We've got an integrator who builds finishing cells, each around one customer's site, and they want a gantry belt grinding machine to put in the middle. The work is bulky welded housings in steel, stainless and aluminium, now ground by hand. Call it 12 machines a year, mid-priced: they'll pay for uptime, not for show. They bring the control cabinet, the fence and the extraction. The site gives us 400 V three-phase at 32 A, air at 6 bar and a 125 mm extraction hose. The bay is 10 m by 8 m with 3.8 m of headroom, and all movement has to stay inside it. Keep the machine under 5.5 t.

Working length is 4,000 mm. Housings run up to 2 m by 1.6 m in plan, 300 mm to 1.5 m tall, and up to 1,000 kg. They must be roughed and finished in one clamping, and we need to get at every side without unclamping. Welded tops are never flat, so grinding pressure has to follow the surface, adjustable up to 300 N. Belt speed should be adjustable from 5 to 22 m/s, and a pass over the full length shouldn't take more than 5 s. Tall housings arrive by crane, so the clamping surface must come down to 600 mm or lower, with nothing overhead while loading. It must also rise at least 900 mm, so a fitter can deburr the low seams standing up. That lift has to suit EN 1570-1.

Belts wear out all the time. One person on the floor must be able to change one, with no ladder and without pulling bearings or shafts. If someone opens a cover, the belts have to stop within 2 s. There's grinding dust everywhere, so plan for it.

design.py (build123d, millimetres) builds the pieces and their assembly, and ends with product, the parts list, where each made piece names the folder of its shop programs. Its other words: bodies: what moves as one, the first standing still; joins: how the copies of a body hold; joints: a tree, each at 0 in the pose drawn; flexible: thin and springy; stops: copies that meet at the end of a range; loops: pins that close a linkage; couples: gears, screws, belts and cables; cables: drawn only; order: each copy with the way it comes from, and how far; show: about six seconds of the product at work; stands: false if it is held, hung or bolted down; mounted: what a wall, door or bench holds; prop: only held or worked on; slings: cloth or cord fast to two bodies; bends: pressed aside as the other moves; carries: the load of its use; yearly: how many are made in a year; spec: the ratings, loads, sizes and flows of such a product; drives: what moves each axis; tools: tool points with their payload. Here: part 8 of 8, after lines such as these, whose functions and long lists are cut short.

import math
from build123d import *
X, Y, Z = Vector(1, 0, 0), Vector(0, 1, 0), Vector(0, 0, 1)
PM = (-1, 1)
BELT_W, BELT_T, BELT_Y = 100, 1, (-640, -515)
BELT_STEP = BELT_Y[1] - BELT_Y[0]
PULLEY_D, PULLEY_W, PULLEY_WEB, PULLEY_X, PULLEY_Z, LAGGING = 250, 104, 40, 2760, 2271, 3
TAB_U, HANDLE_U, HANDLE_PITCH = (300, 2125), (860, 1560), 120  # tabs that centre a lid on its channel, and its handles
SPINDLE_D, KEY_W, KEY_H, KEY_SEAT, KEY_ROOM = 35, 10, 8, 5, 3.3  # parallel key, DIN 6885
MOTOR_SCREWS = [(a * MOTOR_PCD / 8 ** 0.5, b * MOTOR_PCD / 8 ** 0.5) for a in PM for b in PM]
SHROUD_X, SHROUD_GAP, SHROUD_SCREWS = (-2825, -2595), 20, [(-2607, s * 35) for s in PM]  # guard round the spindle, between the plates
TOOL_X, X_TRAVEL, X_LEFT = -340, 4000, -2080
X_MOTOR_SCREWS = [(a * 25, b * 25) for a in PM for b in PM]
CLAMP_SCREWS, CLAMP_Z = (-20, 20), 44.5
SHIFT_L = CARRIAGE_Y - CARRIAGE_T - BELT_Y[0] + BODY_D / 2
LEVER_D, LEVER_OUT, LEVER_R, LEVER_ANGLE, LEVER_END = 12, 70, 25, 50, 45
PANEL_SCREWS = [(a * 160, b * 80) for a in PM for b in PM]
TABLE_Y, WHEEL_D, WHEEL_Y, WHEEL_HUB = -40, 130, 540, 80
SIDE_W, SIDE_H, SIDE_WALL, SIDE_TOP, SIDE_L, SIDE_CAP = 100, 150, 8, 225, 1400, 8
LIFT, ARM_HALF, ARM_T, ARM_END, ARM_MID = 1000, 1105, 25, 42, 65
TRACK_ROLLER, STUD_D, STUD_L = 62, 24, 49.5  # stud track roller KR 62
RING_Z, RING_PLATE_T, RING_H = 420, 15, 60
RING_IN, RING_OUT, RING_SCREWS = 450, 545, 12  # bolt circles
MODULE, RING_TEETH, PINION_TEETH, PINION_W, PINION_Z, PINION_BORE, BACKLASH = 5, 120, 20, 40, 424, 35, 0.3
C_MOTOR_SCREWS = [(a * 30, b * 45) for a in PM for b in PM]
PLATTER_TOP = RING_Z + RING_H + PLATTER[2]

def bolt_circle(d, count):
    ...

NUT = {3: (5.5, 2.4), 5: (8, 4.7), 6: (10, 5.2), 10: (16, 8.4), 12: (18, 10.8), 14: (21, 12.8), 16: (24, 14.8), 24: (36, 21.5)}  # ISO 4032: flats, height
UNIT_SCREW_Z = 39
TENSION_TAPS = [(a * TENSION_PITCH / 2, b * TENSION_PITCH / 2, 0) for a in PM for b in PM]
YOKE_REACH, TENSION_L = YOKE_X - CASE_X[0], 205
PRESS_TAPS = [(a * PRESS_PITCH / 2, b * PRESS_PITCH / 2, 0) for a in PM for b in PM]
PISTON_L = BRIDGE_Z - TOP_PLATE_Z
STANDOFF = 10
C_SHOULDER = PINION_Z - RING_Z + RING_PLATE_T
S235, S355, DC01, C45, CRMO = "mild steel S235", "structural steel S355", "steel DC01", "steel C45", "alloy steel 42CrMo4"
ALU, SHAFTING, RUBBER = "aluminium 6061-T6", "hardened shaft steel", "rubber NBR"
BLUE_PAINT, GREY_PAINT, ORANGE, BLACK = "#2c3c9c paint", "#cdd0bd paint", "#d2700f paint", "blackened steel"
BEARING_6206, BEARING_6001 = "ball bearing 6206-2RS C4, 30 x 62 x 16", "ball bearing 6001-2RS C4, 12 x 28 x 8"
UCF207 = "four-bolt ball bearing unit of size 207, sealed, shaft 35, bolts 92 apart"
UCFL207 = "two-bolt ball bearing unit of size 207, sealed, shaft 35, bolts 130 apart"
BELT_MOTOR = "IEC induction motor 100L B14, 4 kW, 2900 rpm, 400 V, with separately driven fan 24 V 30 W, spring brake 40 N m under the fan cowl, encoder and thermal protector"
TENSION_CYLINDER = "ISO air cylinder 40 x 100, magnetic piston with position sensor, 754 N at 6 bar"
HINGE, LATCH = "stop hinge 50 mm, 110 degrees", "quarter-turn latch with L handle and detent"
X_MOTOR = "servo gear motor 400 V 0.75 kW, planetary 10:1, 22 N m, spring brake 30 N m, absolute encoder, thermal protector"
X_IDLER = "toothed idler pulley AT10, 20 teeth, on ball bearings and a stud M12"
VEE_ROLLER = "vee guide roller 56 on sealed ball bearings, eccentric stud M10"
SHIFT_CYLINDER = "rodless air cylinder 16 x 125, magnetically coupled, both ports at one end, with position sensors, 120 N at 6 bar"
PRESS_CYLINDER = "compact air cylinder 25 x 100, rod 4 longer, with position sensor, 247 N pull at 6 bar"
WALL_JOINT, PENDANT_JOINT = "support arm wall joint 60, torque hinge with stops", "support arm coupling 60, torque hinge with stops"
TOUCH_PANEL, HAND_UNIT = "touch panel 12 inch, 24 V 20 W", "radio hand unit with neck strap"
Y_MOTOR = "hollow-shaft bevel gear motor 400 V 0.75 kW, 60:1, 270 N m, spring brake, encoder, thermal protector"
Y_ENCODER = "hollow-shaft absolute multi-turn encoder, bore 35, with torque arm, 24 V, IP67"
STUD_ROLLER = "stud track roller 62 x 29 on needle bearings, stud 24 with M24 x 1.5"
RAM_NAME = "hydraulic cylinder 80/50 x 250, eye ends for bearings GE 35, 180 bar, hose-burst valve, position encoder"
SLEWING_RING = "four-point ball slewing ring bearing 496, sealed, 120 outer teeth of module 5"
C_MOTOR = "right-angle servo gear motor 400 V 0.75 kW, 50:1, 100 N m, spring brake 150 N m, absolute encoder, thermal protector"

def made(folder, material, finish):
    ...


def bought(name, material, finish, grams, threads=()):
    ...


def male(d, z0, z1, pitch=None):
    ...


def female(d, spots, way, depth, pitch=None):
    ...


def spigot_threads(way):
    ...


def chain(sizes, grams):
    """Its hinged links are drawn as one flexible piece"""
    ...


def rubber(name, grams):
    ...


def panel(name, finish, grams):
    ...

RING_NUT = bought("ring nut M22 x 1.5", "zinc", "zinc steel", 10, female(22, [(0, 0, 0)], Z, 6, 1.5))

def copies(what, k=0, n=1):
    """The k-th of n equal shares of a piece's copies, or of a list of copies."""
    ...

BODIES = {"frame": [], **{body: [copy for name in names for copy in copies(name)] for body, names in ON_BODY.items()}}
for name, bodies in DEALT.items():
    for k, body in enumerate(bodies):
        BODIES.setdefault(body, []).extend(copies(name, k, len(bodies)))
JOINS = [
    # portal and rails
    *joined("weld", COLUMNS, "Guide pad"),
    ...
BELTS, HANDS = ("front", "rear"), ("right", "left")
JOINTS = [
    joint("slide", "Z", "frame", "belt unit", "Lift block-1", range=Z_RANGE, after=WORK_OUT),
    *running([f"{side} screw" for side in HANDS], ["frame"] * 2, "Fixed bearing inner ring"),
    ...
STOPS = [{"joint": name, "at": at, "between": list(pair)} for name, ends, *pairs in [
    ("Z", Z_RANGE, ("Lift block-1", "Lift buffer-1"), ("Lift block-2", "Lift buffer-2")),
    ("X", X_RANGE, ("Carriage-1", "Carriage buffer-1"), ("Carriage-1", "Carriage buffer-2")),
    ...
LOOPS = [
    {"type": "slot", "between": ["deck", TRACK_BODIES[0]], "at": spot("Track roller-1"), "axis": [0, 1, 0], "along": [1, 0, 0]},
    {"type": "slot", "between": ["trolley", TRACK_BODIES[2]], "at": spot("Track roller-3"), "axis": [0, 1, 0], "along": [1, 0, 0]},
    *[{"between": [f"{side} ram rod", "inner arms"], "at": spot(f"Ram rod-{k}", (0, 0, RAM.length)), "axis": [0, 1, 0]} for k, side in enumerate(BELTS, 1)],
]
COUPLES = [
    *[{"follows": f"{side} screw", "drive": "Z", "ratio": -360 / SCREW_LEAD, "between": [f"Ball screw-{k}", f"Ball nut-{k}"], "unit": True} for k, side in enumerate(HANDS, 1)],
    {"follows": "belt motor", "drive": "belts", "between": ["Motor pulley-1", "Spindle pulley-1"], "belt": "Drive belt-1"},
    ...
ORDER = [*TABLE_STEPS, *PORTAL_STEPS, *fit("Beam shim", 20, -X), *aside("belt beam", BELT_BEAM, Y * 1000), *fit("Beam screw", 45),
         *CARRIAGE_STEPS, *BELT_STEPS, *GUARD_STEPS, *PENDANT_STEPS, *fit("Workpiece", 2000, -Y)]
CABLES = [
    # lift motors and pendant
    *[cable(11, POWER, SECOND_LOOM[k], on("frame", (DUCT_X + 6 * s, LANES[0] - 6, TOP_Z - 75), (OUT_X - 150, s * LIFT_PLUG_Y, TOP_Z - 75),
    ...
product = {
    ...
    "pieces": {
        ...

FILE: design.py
        "Upper pleated cover": bought("pleated way cover 250 x 130 with end frames, 400 to 2000 long", "fabric", "black rubber", 2300) | {"flexible": True},
        "Pleat screw": {"bought": "ISO7380 M5x10"},
        "Saddle pleat screw": {"bought": "ISO7380 M5x10"},
        "Belt beam": made("belt_beam", S235, BLUE_PAINT),
        "Beam grommet": rubber("grommet for a 40 mm hole, wall 8", 6),
        "Beam tie": made("beam_tie", S235, BLUE_PAINT),
        "Right beam stub": made("right_beam_stub", S235, BLUE_PAINT),
        "Left beam stub": made("left_beam_stub", S235, BLUE_PAINT),
        "Beam flange": made("beam_flange", S235, BLUE_PAINT),
        "Beam shim": made("beam_shim", S235, "zinc steel"),
        "Beam screw": {"bought": "ISO4762 M12x40"},
        "Beam roof": made("beam_roof", S235, BLUE_PAINT),
        "Top bar": made("top_bar", S235, BLUE_PAINT),
        "Beam cap": made("beam_cap", S235, BLUE_PAINT),
        "Rail spacer": made("rail_spacer", S235, BLUE_PAINT),
        "Right back plate": made("right_back_plate", S235, BLUE_PAINT),
        "Left back plate": made("left_back_plate", S235, BLUE_PAINT),
        "Motor plate": made("motor_plate", S235, BLUE_PAINT),
        "Tension plate": made("tension_plate", S235, BLUE_PAINT),
        "End plate": made("end_plate", S235, BLUE_PAINT),
        "Apex post": made("apex_post", S235, BLUE_PAINT),
        "Apex shelf": made("apex_shelf", S235, BLUE_PAINT),
        "Apex plate": made("apex_plate", S235, BLUE_PAINT),
        "Chain arm": made("chain_arm", S235, BLUE_PAINT),
        "Chain jib": made("chain_jib", S235, BLUE_PAINT),
        "Arm grommet": rubber("grommet for a 40 mm hole, wall 4", 5),
        "Tie grommet": rubber("grommet for a 60 mm hole, wall 8", 9),
        "Stub grommet": rubber("grommet for a 72 mm hole, wall 8", 11),
        "Hand hole plug": rubber("blanking grommet for a 90 mm hole, wall 8", 40),
        "Chain hanger": made("chain_hanger", S235, BLUE_PAINT),
        "Lift chain": chain("75 x 35, bend radius 350, 2100 long", 700),
        "Lift chain screw": {"bought": "ISO7380 M5x10"},
        "Spindle bearing": bought(UCF207, "cast iron", "green paint", 1280),
        "Spindle bearing ring": bought(UCF207, "bearing steel", "bright steel", 216, female(6, [(-23, 0, UNIT_SCREW_Z)], X, 5.5)),
        "Spindle bearing screw": {"bought": "ISO4762 M12x30"},
        "Spindle grub screw": {"bought": "ISO4026 M6x6"},
        "Spindle": made("spindle", C45, "steel"),
        "Spindle key": bought("parallel key DIN 6885 A 10 x 8 x 32", "steel", "steel", 19),
        "Pulley spacer": made("pulley_spacer", C45, BLACK),
        "Drive pulley": made("drive_pulley", ALU, "aluminium"),
        "Pulley lagging": made("pulley_lagging", RUBBER, "black rubber"),
        "Shaft washer": made("shaft_washer", S235, "zinc steel"),
        "Shaft end screw, thread lock": {"bought": "ISO7380 M10x25"},
        "Belt motor": bought(BELT_MOTOR, "aluminium", BLUE_PAINT, 34000, female(8, [(x, y, 0) for x, y in MOTOR_SCREWS], -Z, 15)),
        "Belt motor shaft": bought(BELT_MOTOR, "steel", "steel", 530),
        "Motor ring": made("motor_ring", S235, BLUE_PAINT),
        "Motor washer": bought("hardened clamping washer DIN 6340, 8.4 x 23 x 4", "steel", "blackened steel", 11),
        "Belt motor screw": {"bought": "ISO4017 M8x35"},
        "Motor pulley": bought("timing pulley HTD 8M, 32 teeth, 30 mm belt, keyed bore 28", "steel", "blackened steel", 1100, female(6, [(-14, 0, 0)], -X, 20)),
        "Spindle pulley": bought("timing pulley HTD 8M, 48 teeth, 30 mm belt, keyed bore 35", "steel", "blackened steel", 2700, female(6, [(-SPINDLE_D / 2, 0, 0)], -X, 20)),
        "Drive belt": bought("timing belt HTD 8M, 30 wide, endless, 1280 long", "rubber", "black rubber", 185) | {"flexible": True},
        "Drive guard": made("drive_guard", DC01, GREY_PAINT),
        "Guard end": made("guard_end", DC01, GREY_PAINT),
        "Guard screw": {"bought": "ISO7380 M5x10"},
        "Spindle guard": made("spindle_guard", DC01, GREY_PAINT),
        "Guard standoff": bought("hexagon standoff M5 x 20, male and female", "steel", "zinc steel", 7, male(5, -8, 0) + female(5, [(0, 0, SHROUD_GAP)], -Z, SHROUD_GAP - 3)),
        "Roller axle": made("roller_axle", C45, "steel"),
        "Roller axle bolt": {"bought": "ISO4762 M16x40"},
        "Guide roller": made("guide_roller", ALU, "aluminium"),
        "Roller bearing outer ring": bought(BEARING_6206, "bearing steel", "bright steel", 140),
        "Roller bearing inner ring": bought(BEARING_6206, "bearing steel", "bright steel", 60),
        "Bearing spacer": made("bearing_spacer", C45, BLACK),
        "Roller spacer": made("roller_spacer", C45, BLACK),
        "Axle washer": made("axle_washer", S235, "zinc steel"),
        "Axle end screw, thread lock": {"bought": "ISO7380 M10x25"},
        "Tension cylinder": bought(TENSION_CYLINDER, "aluminium", "anodised aluminium", 800, female(6, TENSION_TAPS, -Z, 16)),
        "Tension piston": bought(TENSION_CYLINDER, "steel", "chrome", 285, male(12, YOKE_REACH, YOKE_REACH + 24, 1.25)),
        "Tension cylinder screw": {"bought": "ISO4762 M6x20"},
        "Ball bush": bought("linear ball bush 20 x 32 x 80, long, square flange", "bearing steel", "bright steel", 260),
        "Ball bush screw": {"bought": "ISO4762 M5x16"},
        "Tension rod": made("tension_rod", SHAFTING, "ground steel"),
        "Tension yoke": made("tension_yoke", S235, BLUE_PAINT),
        "Pivot cheek": made("pivot_cheek", S235, BLUE_PAINT),
        "Tracking cheek": made("tracking_cheek", S235, BLUE_PAINT),
        "Tracking lug": made("tracking_lug", S235, BLUE_PAINT),
        "Tracking screw": bought("socket head screw M6 x 50, threaded to the head", "steel", BLACK, 12, male(6, -50, 0)),
        "Tracking nut": bought("self-locking nut M6, ISO 10511", "steel", "zinc steel", 2, female(6, [(0, 0, 0)], Z, 6)),
        "Tension rod screw": {"bought": "ISO4762 M8x30"},
        "Piston nut": {"bought": "ISO4035 M12x1.25"},
        "Tension axle": made("tension_axle", C45, "steel"),
        "Tension pulley": made("tension_pulley", ALU, "aluminium"),
        "Tension bearing outer ring": bought(BEARING_6206, "bearing steel", "bright steel", 140),
        "Tension bearing inner ring": bought(BEARING_6206, "bearing steel", "bright steel", 60),
        "Tension spacer": made("tension_spacer", C45, BLACK),
        "Abrasive belt": bought("endless abrasive belt 100 x 12000, cloth backed", "fabric", "#5a4038 paint", 1100) | {"flexible": True},
        "Weld nut": bought("tab weld nut M5, 24 x 13, for spot welding", "steel", "steel", 4, female(5, [(0, 0, 0)], Z, 4.2)),
        "Right housing": made("right_housing", S235, GREY_PAINT),
        "Left housing": made("left_housing", S235, GREY_PAINT),
        "Right housing floor": made("right_housing_floor", S235, GREY_PAINT),
        "Left housing floor": made("left_housing_floor", S235, GREY_PAINT),
        "Dust spout": made("dust_spout", S235, GREY_PAINT),
        "Housing screw": {"bought": "ISO7380 M5x10"},
        "Right door": made("right_door", DC01, GREY_PAINT),
        "Left door": made("left_door", DC01, GREY_PAINT),
        "Wear strip": made("wear_strip", S235, "zinc steel"),
        "Wear strip screw": {"bought": "ISO7380 M5x8"},
        "Hinge leaf": bought(HINGE, "zinc", "black paint", 70),
        "Door leaf": bought(HINGE, "zinc", "black paint", 60),
        "Hinge screw": {"bought": "ISO7380 M5x16"},
        "Door screw": {"bought": "ISO7380 M5x16"},
        "Latch case": bought(LATCH, "zinc", "chrome", 30, male(22, -11, 0, 1.5)),
        "Latch handle": bought(LATCH, "zinc", "dark grey paint", 70),
        "Latch tongue": bought(LATCH, "steel", "zinc steel", 20),
        "Latch nut": RING_NUT,
        "Door switch": bought("coded door safety switch, 24 V, two channels", "PA6", "black plastic", 90),
        "Door actuator": bought("coded actuator for the door safety switch", "PA6", "black plastic", 20),
        "Actuator screw": {"bought": "ISO7380 M3x10"},
        "Switch screw": {"bought": "ISO7380 M5x16"},
        "Channel arm": made("channel_arm", S235, BLUE_PAINT),
        "Right channel": made("right_channel", S235, GREY_PAINT),
        "Left channel": made("left_channel", S235, GREY_PAINT),
        "Channel screw": {"bought": "ISO7380 M5x25"},
        "Channel lid": made("channel_lid", S235, GREY_PAINT),
        "Lid tab": made("lid_tab", DC01, GREY_PAINT),
        "Lid handle": bought("bow handle, holes 120 apart, with brass inserts M5", "PA6", "black plastic", 45, female(5, [(s * HANDLE_PITCH / 2, 0, 0) for s in PM], Z, 12)),
        "Lid switch": bought("coded safety switch, range 15 mm, 24 V, two channels", "PA6", "black plastic", 40),
        "Lid actuator": bought("coded actuator, passive tag", "PA6", "black plastic", 15),
        "Lid catch": bought("toggle catch 44 mm with keeper", "steel", "zinc steel", 25),
        "Catch screw": {"bought": "ISO7380 M5x10"},
        "Work lamp": bought("LED machine lamp 24 V 20 W, 700 long", "PC", "white plastic", 700),
        "Lamp screw": {"bought": "ISO7380 M5x12"},
        "Apex hood": made("apex_hood", DC01, GREY_PAINT),
        "Apex face": made("apex_face", DC01, GREY_PAINT),
        "Hood screw": {"bought": "ISO7380 M5x16"},
        "Terminal box": made("terminal_box", DC01, BLUE_PAINT),
        "Terminal box frame": made("terminal_box_frame", DC01, BLUE_PAINT),
        "Terminal box lid": made("terminal_box_lid", DC01, BLUE_PAINT),
        "Terminal box gasket": bought("self-adhesive closed-cell EPDM foam gasket 3 mm, 332 x 488", "foam", "black rubber", 10),
        "Terminal box screw": {"bought": "ISO7380 M6x12"},
        "Valve bank": bought("valve bank: four 5/2 solenoid valves 24 V 2 W, with proportional regulator", "aluminium", "anodised aluminium", 1100),
        "Terminal strip": bought("terminal strip on 35 mm rail, 24 two-level terminals, 500 V 24 A", "PA6", "grey plastic", 380),
        "Valve bank screw": {"bought": "ISO7380 M5x12"},
        "Terminal screw": {"bought": "ISO7380 M5x10"},
        "Board standoff": bought("hexagon standoff M3 x 10, male and female", "brass", "nickel", 2, male(3, -6, 0) + female(3, [(0, 0, STANDOFF)], -Z, 7)),
        "Standoff nut": {"bought": "ISO4032 M3"},
        "Valve board": made("valve_board", "FR4", "green plastic"),
        "Board screw": {"bought": "ISO4762 M3x6"},
        "Air box": made("air_box", DC01, GREY_PAINT),
        "Air box lid": made("air_box_lid", DC01, GREY_PAINT),
        "Box grommet": rubber("grommet for a 40 mm hole, wall 2", 4),
        "Box membrane": rubber("membrane grommet IP65 for a 40 mm hole, wall 2", 9),
        "Cap grommet": rubber("membrane grommet IP65 for a 60 mm hole, wall 12", 22),
        "Air box screw": {"bought": "ISO7380 M5x10"},
        "Pressure gauge": panel("panel pressure gauge 63 mm, 10 bar", "white plastic", 110),
        "Tension regulator": panel("panel pressure regulator, 6 mm push-in ports", "black plastic", 90),
        "Tension valve": panel("3/2 toggle valve, 6 mm push-in ports", "black plastic", 60),
        "Air part nut": RING_NUT,
        "Lid screw": {"bought": "ISO7380 M5x12"},
        "Carriage gear motor": bought(X_MOTOR, "aluminium", "black paint", 5200, female(6, [(x, y, 0) for x, y in X_MOTOR_SCREWS], -Z, 12)),
        "Carriage gear shaft": bought(X_MOTOR, "steel", "steel", 190),
        "Carriage motor screw": {"bought": "ISO10642 M6x16"},
        "Carriage pulley": bought("timing pulley AT10, 20 teeth, 32 mm belt, keyed bore 20", "aluminium", "aluminium", 280, female(6, [(-10, 0, 0)], -X, 17)),
        "Pulley grub screw": {"bought": "ISO4026 M6x12"},
        "Idler stud": bought(X_IDLER, "steel", "blackened steel", 120, male(12, -22, -6)),
        "Idler nut": {"bought": "ISO4032 M12"},
        "Idler pulley": bought(X_IDLER, "aluminium", "aluminium", 300),
        "Carriage belt": bought("open timing belt AT10, 32 wide, steel cords, 9200 long", "rubber", "black rubber", 1700) | {"flexible": True},
        "Vee rail": bought("double-edge vee guide rail 70 x 16, 4410 long, hardened edges", "bearing steel", "#d8d8d0 paint", 34000),
        "Vee rail screw": {"bought": "ISO4762 M8x25"},
        "Carriage buffer": bought("polyurethane buffer 40 x 40 x 20 with steel sleeve", "polyurethane", "black plastic", 45),
        "Carriage buffer screw": {"bought": "ISO4762 M8x45"},
        "Chain trough": made("chain_trough", S235, BLUE_PAINT),
        "Chain glide": made("chain_glide", S235, BLUE_PAINT),
        "Trough screw": {"bought": "ISO10642 M4x10"},
        "Vee roller stud": bought(VEE_ROLLER, "steel", "blackened steel", 50, male(10, -22, -8)),
        "Vee roller": bought(VEE_ROLLER, "bearing steel", "bright steel", 240),
        "Vee roller nut": {"bought": "ISO4032 M10"},
        "Carriage": made("carriage", ALU, ORANGE),
        "Belt clamp": bought("tensioning clamp for both ends of a timing belt AT10, 32 wide, with draw screw", "aluminium", "aluminium", 160, female(5, [(x, 0, CLAMP_Z) for x in CLAMP_SCREWS], Y, 16)),
        "Clamp spacer": made("clamp_spacer", ALU, ORANGE),
        "Clamp screw": {"bought": "ISO4762 M5x50"},
        "Chain post": made("chain_post", S235, ORANGE),
        "Chain post screw": {"bought": "ISO7380 M5x12"},
        "Tool chain": chain("30 x 15, bend radius 29, 2270 long", 280),
        "Tool chain screw": {"bought": "ISO7380 M3x5"},
        "Shift rod": made("shift_rod", SHAFTING, "ground steel"),
        "Shift cylinder": bought(SHIFT_CYLINDER, "stainless steel", "steel", 190, male(12, -11, 0, 1.75) + male(12, SHIFT_L, SHIFT_L + 17, 1.75)),
        "Shift slider": bought(SHIFT_CYLINDER, "aluminium", "aluminium", 90),
        "Slider grub screw": {"bought": "ISO4026 M6x12"},
        "Shift tie": made("shift_tie", ALU, ORANGE),
        "Shift tie screw": {"bought": "ISO7380 M8x25"},
        "Shift cylinder nut": {"bought": "ISO4035 M12"},
        "Tool body": made("tool_body", ALU, ORANGE),
        "Shift bush": bought("wrapped composite bush 20 x 23 x 25", "steel", "bronze", 19),
        "Press bush": bought("compact linear ball bush KH 1630, sealed, 16 x 24 x 30", "steel", "steel", 28),
        "Cylinder plate": made("cylinder_plate", ALU, ORANGE),
        "Cylinder plate screw": {"bought": "ISO10642 M5x20"},
        "Press cylinder": bought(PRESS_CYLINDER, "aluminium", "anodised aluminium", 380, female(5, PRESS_TAPS, -Z, 12)),
        "Press piston": bought(PRESS_CYLINDER, "steel", "chrome", 110, female(6, [(0, 0, PISTON_L)], -Z, 12)),
        "Press rod": made("press_rod", SHAFTING, "ground steel"),
        "Tool bridge": made("tool_bridge", S235, ORANGE),
        "Hand lever": made("hand_lever", S355, ORANGE),
        "Lever knob": bought("ball knob 40 with threaded bush M12", "bakelite", "black plastic", 48, female(LEVER_D, [(0, 0, -18)], Z, 21)),
        "Bridge screw": {"bought": "ISO7380 M8x25"},
        "Piston screw": {"bought": "ISO7380 M6x20"},
        "Roller fork": made("roller_fork", S235, ORANGE),
        "Fork screw": {"bought": "ISO7380 M8x20"},
        "Contact axle": made("contact_axle", C45, "steel"),
        "Contact hub": made("contact_hub", ALU, "aluminium"),
        "Contact tyre": made("contact_tyre", RUBBER, "black rubber"),
        "Contact bearing outer ring": bought(BEARING_6001, "steel", "steel", 13),
        "Contact bearing inner ring": bought(BEARING_6001, "steel", "steel", 9),
        "Contact spacer": made("contact_spacer", S235, "zinc steel"),
        "Contact axle screw": {"bought": "ISO7380 M6x16"},
        "Wall joint": bought(WALL_JOINT, "aluminium", GREY_PAINT, 1500),
        "Wall swivel": bought(WALL_JOINT, "aluminium", GREY_PAINT, 900, spigot_threads(-Y)),
        "Wall joint screw": {"bought": "ISO4762 M8x20"},
        "Swing arm": made("swing_arm", S235, GREY_PAINT),
        "Arm elbow": bought("support arm elbow 60, 90 degrees", "aluminium", GREY_PAINT, 900, spigot_threads(-Y) + spigot_threads(-Z)),
        "Drop tube": made("drop_tube", S235, GREY_PAINT),
        "Arm screw": {"bought": "ISO7380 M5x12"},
        "Pendant coupling": bought(PENDANT_JOINT, "aluminium", GREY_PAINT, 500, spigot_threads(-Z)),
        "Coupling flange": bought(PENDANT_JOINT, "aluminium", GREY_PAINT, 400),
        "Coupling screw": {"bought": "ISO4762 M5x16"},
        "Pendant case": made("pendant_case", DC01, "#b4b6b4 paint"),
        "Pendant frame": made("pendant_frame", DC01, "#b4b6b4 paint"),
        "Pendant doubler": made("pendant_doubler", S235, "#b4b6b4 paint"),
        "Pendant grommet": rubber("grommet for a 32 mm hole, wall 6", 4),
        "Pendant front": made("pendant_front", DC01, "#b4b6b4 paint"),
        "Pendant gasket": bought("self-adhesive closed-cell EPDM foam gasket 3 mm, 392 x 343", "foam", "black rubber", 10),
        "Cable tie": bought("cable tie clamp on an adhesive base", "PA6", "black plastic", 4),
        "Bow handle": made("bow_handle", "stainless steel 304", "stainless steel"),
        "Bow screw": {"bought": "ISO4762 M6x20"},
        "Touch panel": bought(TOUCH_PANEL, "aluminium", "#6f7274 paint", 2500, female(3, [(x, y, 0) for x, y in PANEL_SCREWS], Z, 5)),
        "Panel screw": {"bought": "ISO4762 M3x6"},
        "Touch screen": bought(TOUCH_PANEL, "glass", "#eef0ff plastic", 230),
        "Push button": panel("flush pushbutton 22 mm, 24 V", "dark grey plastic", 35),
        "Twin button": panel("twin pushbutton 22 mm, 24 V", "light grey plastic", 45),
        "Emergency stop button": panel("emergency stop button 22 mm, two channels", "#d03a1e plastic", 60),
        "Button nut": RING_NUT,
        "Hand unit strap": bought(HAND_UNIT, "fabric", "#d4521c paint", 90),
        "Hand unit": bought(HAND_UNIT, "PA6", "black plastic", 750),
        "Rail base": made("rail_base", S235, BLUE_PAINT),
        "Rail bar": made("rail_bar", S355, BLUE_PAINT),
        "Rail stop": made("rail_stop", S235, BLUE_PAINT),
        "Limit cam": made("limit_cam", S235, BLUE_PAINT),
        "Rail foot": bought("steel levelling foot M10 x 40, base 50", "steel", "zinc steel", 110, male(10, 12, 48)),
        "Rail foot nut": {"bought": "ISO4032 M10"},
        "Right wheel beam": made("right_wheel_beam", S235, BLUE_PAINT),
        "Left wheel beam": made("left_wheel_beam", S235, BLUE_PAINT),
        "Wheel beam cap": made("wheel_beam_cap", S235, BLUE_PAINT),
        "Trolley buffer": bought("polyurethane buffer 40 x 30, stud M8", "polyurethane", "black plastic", 55, male(8, -SIDE_CAP, 0)),
        "Cross channel": made("cross_channel", S235, BLUE_PAINT),
        "Sill": made("sill", S355, BLUE_PAINT),
        "Pivot tube": made("pivot_tube", S355, BLUE_PAINT),
        "Thrust tube": made("thrust_tube", S355, BLUE_PAINT),
        "Keel plate": made("keel_plate", S355, BLUE_PAINT),
        "Ram foot lug": made("ram_foot_lug", S355, BLUE_PAINT),
        "Pack plate": made("pack_plate", S235, BLUE_PAINT),
        "Deck rest": made("deck_rest", S235, BLUE_PAINT),
        "Prop pin": made("prop_pin", CRMO, BLACK),
        "Torque block": made("torque_block", S235, BLUE_PAINT),
        "Cord arm": made("cord_arm", S235, BLUE_PAINT),
        "Cord bracket": made("cord_bracket", S235, BLUE_PAINT),
        "Cord eye": bought("eye bolt M6", "steel", "zinc steel", 15, male(6, -11, 0)),
        "Cord switch": bought("two-way pull cord stop switch, 24 V, two channels", "aluminium", "#b02418 paint", 450),
        "Cord switch screw": {"bought": "ISO4762 M6x50"},
        "Idle axle": made("idle_axle", C45, "steel"),
        "Driven axle": made("driven_axle", C45, "steel"),
        "Flanged wheel": made("flanged_wheel", C45, "steel"),
        "Plain wheel": made("plain_wheel", C45, "steel"),
        "Wheel pin": bought("slotted spring pin ISO 8752 8 x 60, heavy duty", "spring steel", "blackened steel", 14),
        "Gear pin": bought("slotted spring pin ISO 8752 10 x 50, heavy duty", "spring steel", "blackened steel", 19),
        "Axle bearing": bought(UCFL207, "cast iron", "green paint", 1000),
        "Axle bearing ring": bought(UCFL207, "bearing steel", "bright steel", 216, female(6, [(-23, 0, UNIT_SCREW_Z)], X, 5.5)),
        "Axle bearing screw": {"bought": "ISO4762 M14x35"},
        "Axle bearing nut": {"bought": "ISO4032 M14"},
        "Axle boss": made("axle_boss", S235, BLUE_PAINT),
        "Axle bush": bought("wrapped composite bush 35 x 39 x 25", "steel", "bronze", 44),
        "Axle grub screw": {"bought": "ISO4026 M6x6"},
        "Trolley gear motor": bought(Y_MOTOR, "aluminium", BLUE_PAINT, 19000),
        "Trolley gear shaft": bought(Y_MOTOR, "steel", "steel", 1280),
        "Torque screw": {"bought": "ISO4762 M12x30"},

        "Axle encoder": bought(Y_ENCODER, "aluminium", "black plastic", 520),
        "Encoder hub": bought(Y_ENCODER, "steel", "steel", 230, female(6, [(-23, 0, UNIT_SCREW_Z)], X, 5.5)),
        "Limit switch": bought("inductive limit switch 40 x 40 x 118, range 20 mm, 24 V, IP67", "PA6", "black plastic", 220),
        "Chain shelf": made("chain_shelf", S235, BLUE_PAINT),
        "Shelf screw": {"bought": "ISO4762 M8x16"},
        "Junction box": made("junction_box", DC01, "#9a9c98 paint"),
        "Junction box frame": made("junction_box_frame", DC01, "#9a9c98 paint"),
        "Junction box lid": made("junction_box_lid", DC01, "#9a9c98 paint"),
        "Junction box gasket": bought("self-adhesive closed-cell EPDM foam gasket 3 mm, 252 x 154", "foam", "black rubber", 6),
        "Entry plate": bought("split cable entry plate, size 24, IP54, with gasket and strain relief for 12 cables", "PA6", "black plastic", 130),
        "Entry plate screw": {"bought": "ISO4762 M5x25"},
        "Junction box screw": {"bought": "ISO7380 M5x16"},
        "Earth screw": {"bought": "ISO7380 M5x10"},
        "Earth nut": {"bought": "ISO4032 M5"},
        "Wheel beam grommet": rubber("grommet for a 40 mm hole, wall 8", 6),
        "Table chain": chain("80 x 30, bend radius 114, 3740 long", 1200),
        "Table chain screw": {"bought": "ISO7380 M4x6"},
        "Power pack": bought("hydraulic power pack 400 V 2.2 kW, 180 bar, 5 l/min, with lowering valve and thermal protector", "steel", "dark grey paint", 27000),
        "Pack screw": {"bought": "ISO4762 M8x16"},
        "Inner arm": made("inner_arm", S355, BLUE_PAINT),
        "Ram tube": made("ram_tube", S355, BLUE_PAINT),
        "Ram eye lug": made("ram_eye_lug", S355, BLUE_PAINT),
        "Outer arm": made("outer_arm", S355, BLUE_PAINT),
        "Arm brace": made("arm_brace", S355, BLUE_PAINT),
        "Arm bush": bought("wrapped composite bush 35 x 39 x 25", "steel", "bronze", 44),
        "Middle bush": bought("flanged composite bush 35 x 39 x 27, flange 47 x 2", "steel", "bronze", 55),
        "Arm boss": made("arm_boss", S235, BLUE_PAINT),
        "Boss grub screw": {"bought": "ISO4026 M6x12"},
        "Track roller stud": bought(STUD_ROLLER, "steel", "blackened steel", 330, male(STUD_D, -STUD_L, 0.5 - ARM_T, 1.5)),
        "Track roller nut": bought("hexagon nut M24 x 1.5", "steel", "zinc steel", 105, female(STUD_D, [(0, 0, 0)], Z, NUT[STUD_D][1], 1.5)),
        "Track roller": bought(STUD_ROLLER, "bearing steel", "bright steel", 520),
        "Ram barrel": bought(RAM_NAME, "steel", "black paint", 14000),
        "Ram rod": bought(RAM_NAME, "steel", "chrome", 8500),
        "Eye bearing": bought("spherical plain bearing GE 35, PTFE fabric lined, sealed, 35 x 55 x 25, 140 kN", "steel", "steel", 230),
        "Pivot pin": made("pivot_pin", CRMO, "steel"),
        "Keeper screw": {"bought": "ISO4762 M6x20"},
        "Middle pin": made("middle_pin", CRMO, "steel"),
        "Circlip": bought("shaft circlip DIN 471 35 x 1.5", "spring steel", "blackened steel", 4) | {"flexible": True},
        "Deck rail": made("deck_rail", S235, BLUE_PAINT),
        "Deck end": made("deck_end", S235, BLUE_PAINT),
        "Deck joist": made("deck_joist", S355, BLUE_PAINT),
        "Deck track": made("deck_track", S355, BLUE_PAINT),
        "Roller channel": made("roller_channel", S355, BLUE_PAINT),
        "Deck lug": made("deck_lug", S355, BLUE_PAINT),
        "Ring plate": made("ring_plate", S235, BLUE_PAINT),
        "Deck sheet": made("deck_sheet", S235, BLUE_PAINT),
        "End strip": made("end_strip", S235, BLUE_PAINT),
        "End strip screw": {"bought": "ISO10642 M6x20"},
        "Bar spacer": made("bar_spacer", ALU, "aluminium"),
        "End bar": made("end_bar", C45, "steel"),
        "End bar screw": {"bought": "ISO4762 M6x60"},
        "End pin": bought("slotted spring pin ISO 8752 12 x 70, heavy duty", "spring steel", "bright steel", 39),
        "Deck valve": bought("3/2 hand valve G1/8 with coupling, for fixtures", "aluminium", "aluminium", 110),
        "Deck valve screw": {"bought": "ISO7380 M4x10"},
        "Side safety edge": bought("pressure-sensitive safety edge 25 x 30 on an aluminium rail, 3985 long, 24 V, four wires", "aluminium", "black rubber", 2800),
        "End safety edge": bought("pressure-sensitive safety edge 25 x 30 on an aluminium rail, 1330 long, 24 V, four wires", "aluminium", "black rubber", 930),
        "Slewing ring base": bought(SLEWING_RING, "steel", "blackened steel", 20000),
        "Slewing ring gear": bought(SLEWING_RING, "steel", "blackened steel", 36000, female(10, [(x, y, RING_H) for x, y in bolt_circle(RING_OUT, RING_SCREWS)], -Z, 24)),
        "Ring screw": {"bought": "ISO4762 M12x60"},
        "Turntable gear motor": bought(C_MOTOR, "aluminium", "black paint", 11000, female(8, [(x, y, 0) for x, y in C_MOTOR_SCREWS], -Z, 14)),
        "Turntable gear shaft": bought(C_MOTOR, "steel", "steel", 1000, female(10, [(0, 0, C_SHOULDER + PINION_W - 1)], -Z, 22)),
        "Turntable motor screw": {"bought": "ISO10642 M8x25"},
        "Pinion": made("pinion", CRMO, BLACK),
        "Platter": made("platter", ALU, "aluminium"),
        "Platter screw": {"bought": "ISO10642 M10x50"},
        "Workpiece": bought("welded stainless housing, the customer's workpiece", "stainless steel", "stainless steel", 220000) | {"prop": True},
    },
    "bodies": BODIES,
    "joins": JOINS,
    "joints": JOINTS,
    "stops": STOPS,
    "loops": LOOPS,
    "couples": COUPLES,
    # the covers fold, and the chains roll on their links; neither is ever taut
    "slings": [["Lower pleated cover-1", "frame", "belt unit"], ["Lower pleated cover-2", "frame", "belt unit"], ["Upper pleated cover-1", "frame", "belt unit"],
               ["Upper pleated cover-2", "frame", "belt unit"], ["Lift chain-1", "frame", "belt unit"], ["Tool chain-1", "belt unit", "carriage"], ["Table chain-1", "frame", "trolley"]],
    # the belts are drawn straight; as the roller presses one down, its tension pulley gives way
    "bends": [[f"Abrasive belt-{k}", wheel] for k in (1, 2) for wheel in ("Contact tyre-1", f"Tension pulley-{k}")],
    # Supply, from the cabinet (left out) through the machine connector: 3 x 400 V, 32 A; 24 V, 10 A; air, 6 bar, at the service unit.
    #   lift motors, 2 x 1 kW, 2.5 A (7.5 peak), brake and encoder: a servo drive each, hybrid cables 11 through duct and top beam
    #   belt motor, 4 kW, 8 A (19 peak): inverter, cable 12 (4 x 2.5, brake and protector) and cable 5 for its encoder, through lift chain and beam
    #   carriage motor, 0.75 kW, 2 A (6 peak), brake and encoder: servo drive, hybrid cable 12 through the lift chain
    #   trolley motor (inverter), turntable motor (servo drive), 0.75 kW each with brake and encoder, and power pack, 2.2 kW (contactor):
    #     a hybrid cable 10 each through the table chain and the junction box, and cable 5 straight to the trolley motor's encoder;
    #     cable 8 for pull cord, safety edges, limit switch, lowering valve and the encoders of rams and idle axle
    #   fuses and motor protection stand in the cabinet; each earth screw has a ring terminal and a toothed washer on bare metal, which are left off
    #   24 V and signals: cable 12 to the terminal strip; from there the valve board (2 A fuse, four outputs of 0.1 A), lamp (0.8 A), the belt motor's fan (1.3 A), door and lid switches and the cylinders' sensors
    #   pendant: cable 8 with 24 V (1 A) and Ethernet; cable 5 with the stop button's two channels; cable 4 to the air's pressure switch
    #   stop button, pull cord, safety edges, door and lid switches act on the cabinet's safety relay: it takes the torque off all drives,
    #     drops the pack's contactor, its lowering valve and all brakes, and cuts the valve board's supply, so that the tool lifts
    "cables": CABLES,
    "order": ORDER,
    "drives": [
        {"joint": "Z", "by": ["Lift gear motor-1", "Lift gear shaft-1"], "rated": 32000, "peak": 80000, "speed": 50, "brake": True},  # each screw has its motor; both are rated as one drive
        {"joint": "X", "by": ["Carriage gear motor-1", "Carriage gear shaft-1"], "rated": 650, "peak": 1900, "speed": 1000, "brake": True},
        {"joint": "Y", "by": ["Trolley gear motor-1", "Trolley gear shaft-1"], "rated": 4100, "peak": 7500, "speed": 160, "brake": True},  # the gear motor's figures; dry wheels slip at about 1,800 N
        {"joint": "C", "by": ["Turntable gear motor-1", "Turntable gear shaft-1"], "rated": 550, "peak": 1400, "speed": 30, "brake": True},
        {"joint": "table lift", "by": ["Ram barrel-1", "Ram rod-1"], "rated": 180000, "peak": 180000, "speed": 8, "brake": True},  # both rams as one; check valves hold them, not a brake
        {"joint": "belts", "by": ["Belt motor-1", "Belt motor shaft-1"], "rated": 19, "peak": 45, "speed": 11460, "brake": True},  # 25 m/s; the brake stops 0.39 kg m2 in 1.3 s, before a door or lid is open
        {"joint": "press", "by": ["Press cylinder-1", "Press piston-1"], "rated": 490, "peak": 490, "speed": 200},  # both cylinders as one drive
        {"joint": "shift", "by": ["Shift cylinder-1", "Shift slider-1"], "rated": 120, "peak": 120, "speed": 250},
        *[{"joint": f"{belt} tension", "by": [f"Tension cylinder-{k}", f"Tension piston-{k}"], "rated": 750, "peak": 750, "speed": 50} for k, belt in enumerate(BELTS, 1)],
    ],
    "tools": [{"on": "Contact tyre-1", "at": [TOOL_X, BELT_Y[0], PULLEY_Z - PULLEY_D / 2], "payload_kg": 0},
              {"on": "Platter-1", "at": [0, TABLE_Y, PLATTER_TOP], "payload_kg": 1000}],
    "carries": [{"on": ["Platter-1"], "newtons": 10000}],
    "show": [
        {"move": {"belts": 540, "Z": -41, "press": -4, "X": -450}, "seconds": 0.5},  # down onto the work
        {"move": {"belts": 1620, "X": 1050}, "seconds": 1, "steady": True},  # roughing pass
        {"move": {"belts": 1980, "press": 35, "Y": 450}, "seconds": 0.4},  # lift the tool, feed the table
        {"move": {"belts": 2340, "shift": BELT_STEP}, "seconds": 0.3},  # over to the finishing belt
        {"move": {"belts": 2520, "press": -4}, "seconds": 0.2},
        {"move": {"belts": 3600, "X": -450}, "seconds": 0.9, "steady": True},  # finishing pass
        {"move": {"press": 35, "Z": 100}, "seconds": 0.4},
        {"move": {"C": 180, "Y": -2300, "X": -1600}, "seconds": 1.4},  # run out and turn the work
        {"move": {"table lift": 130, "Z": -800}, "seconds": 1.2},  # table up for unloading, belts down for changing
    ],
    "stands": False,
    # mounts, rails, ducts and the chain's end have holes for floor anchors M10; the anchors are set on site, and left off
    "mounted": [*copies("Levelling mount"), *copies("Rail foot"), "Inlet duct-1", "Feed duct-1", "Chain anchor-1"],
    "spec": {"grams": 4550000, "volts": 400, "watts": 10500},
}
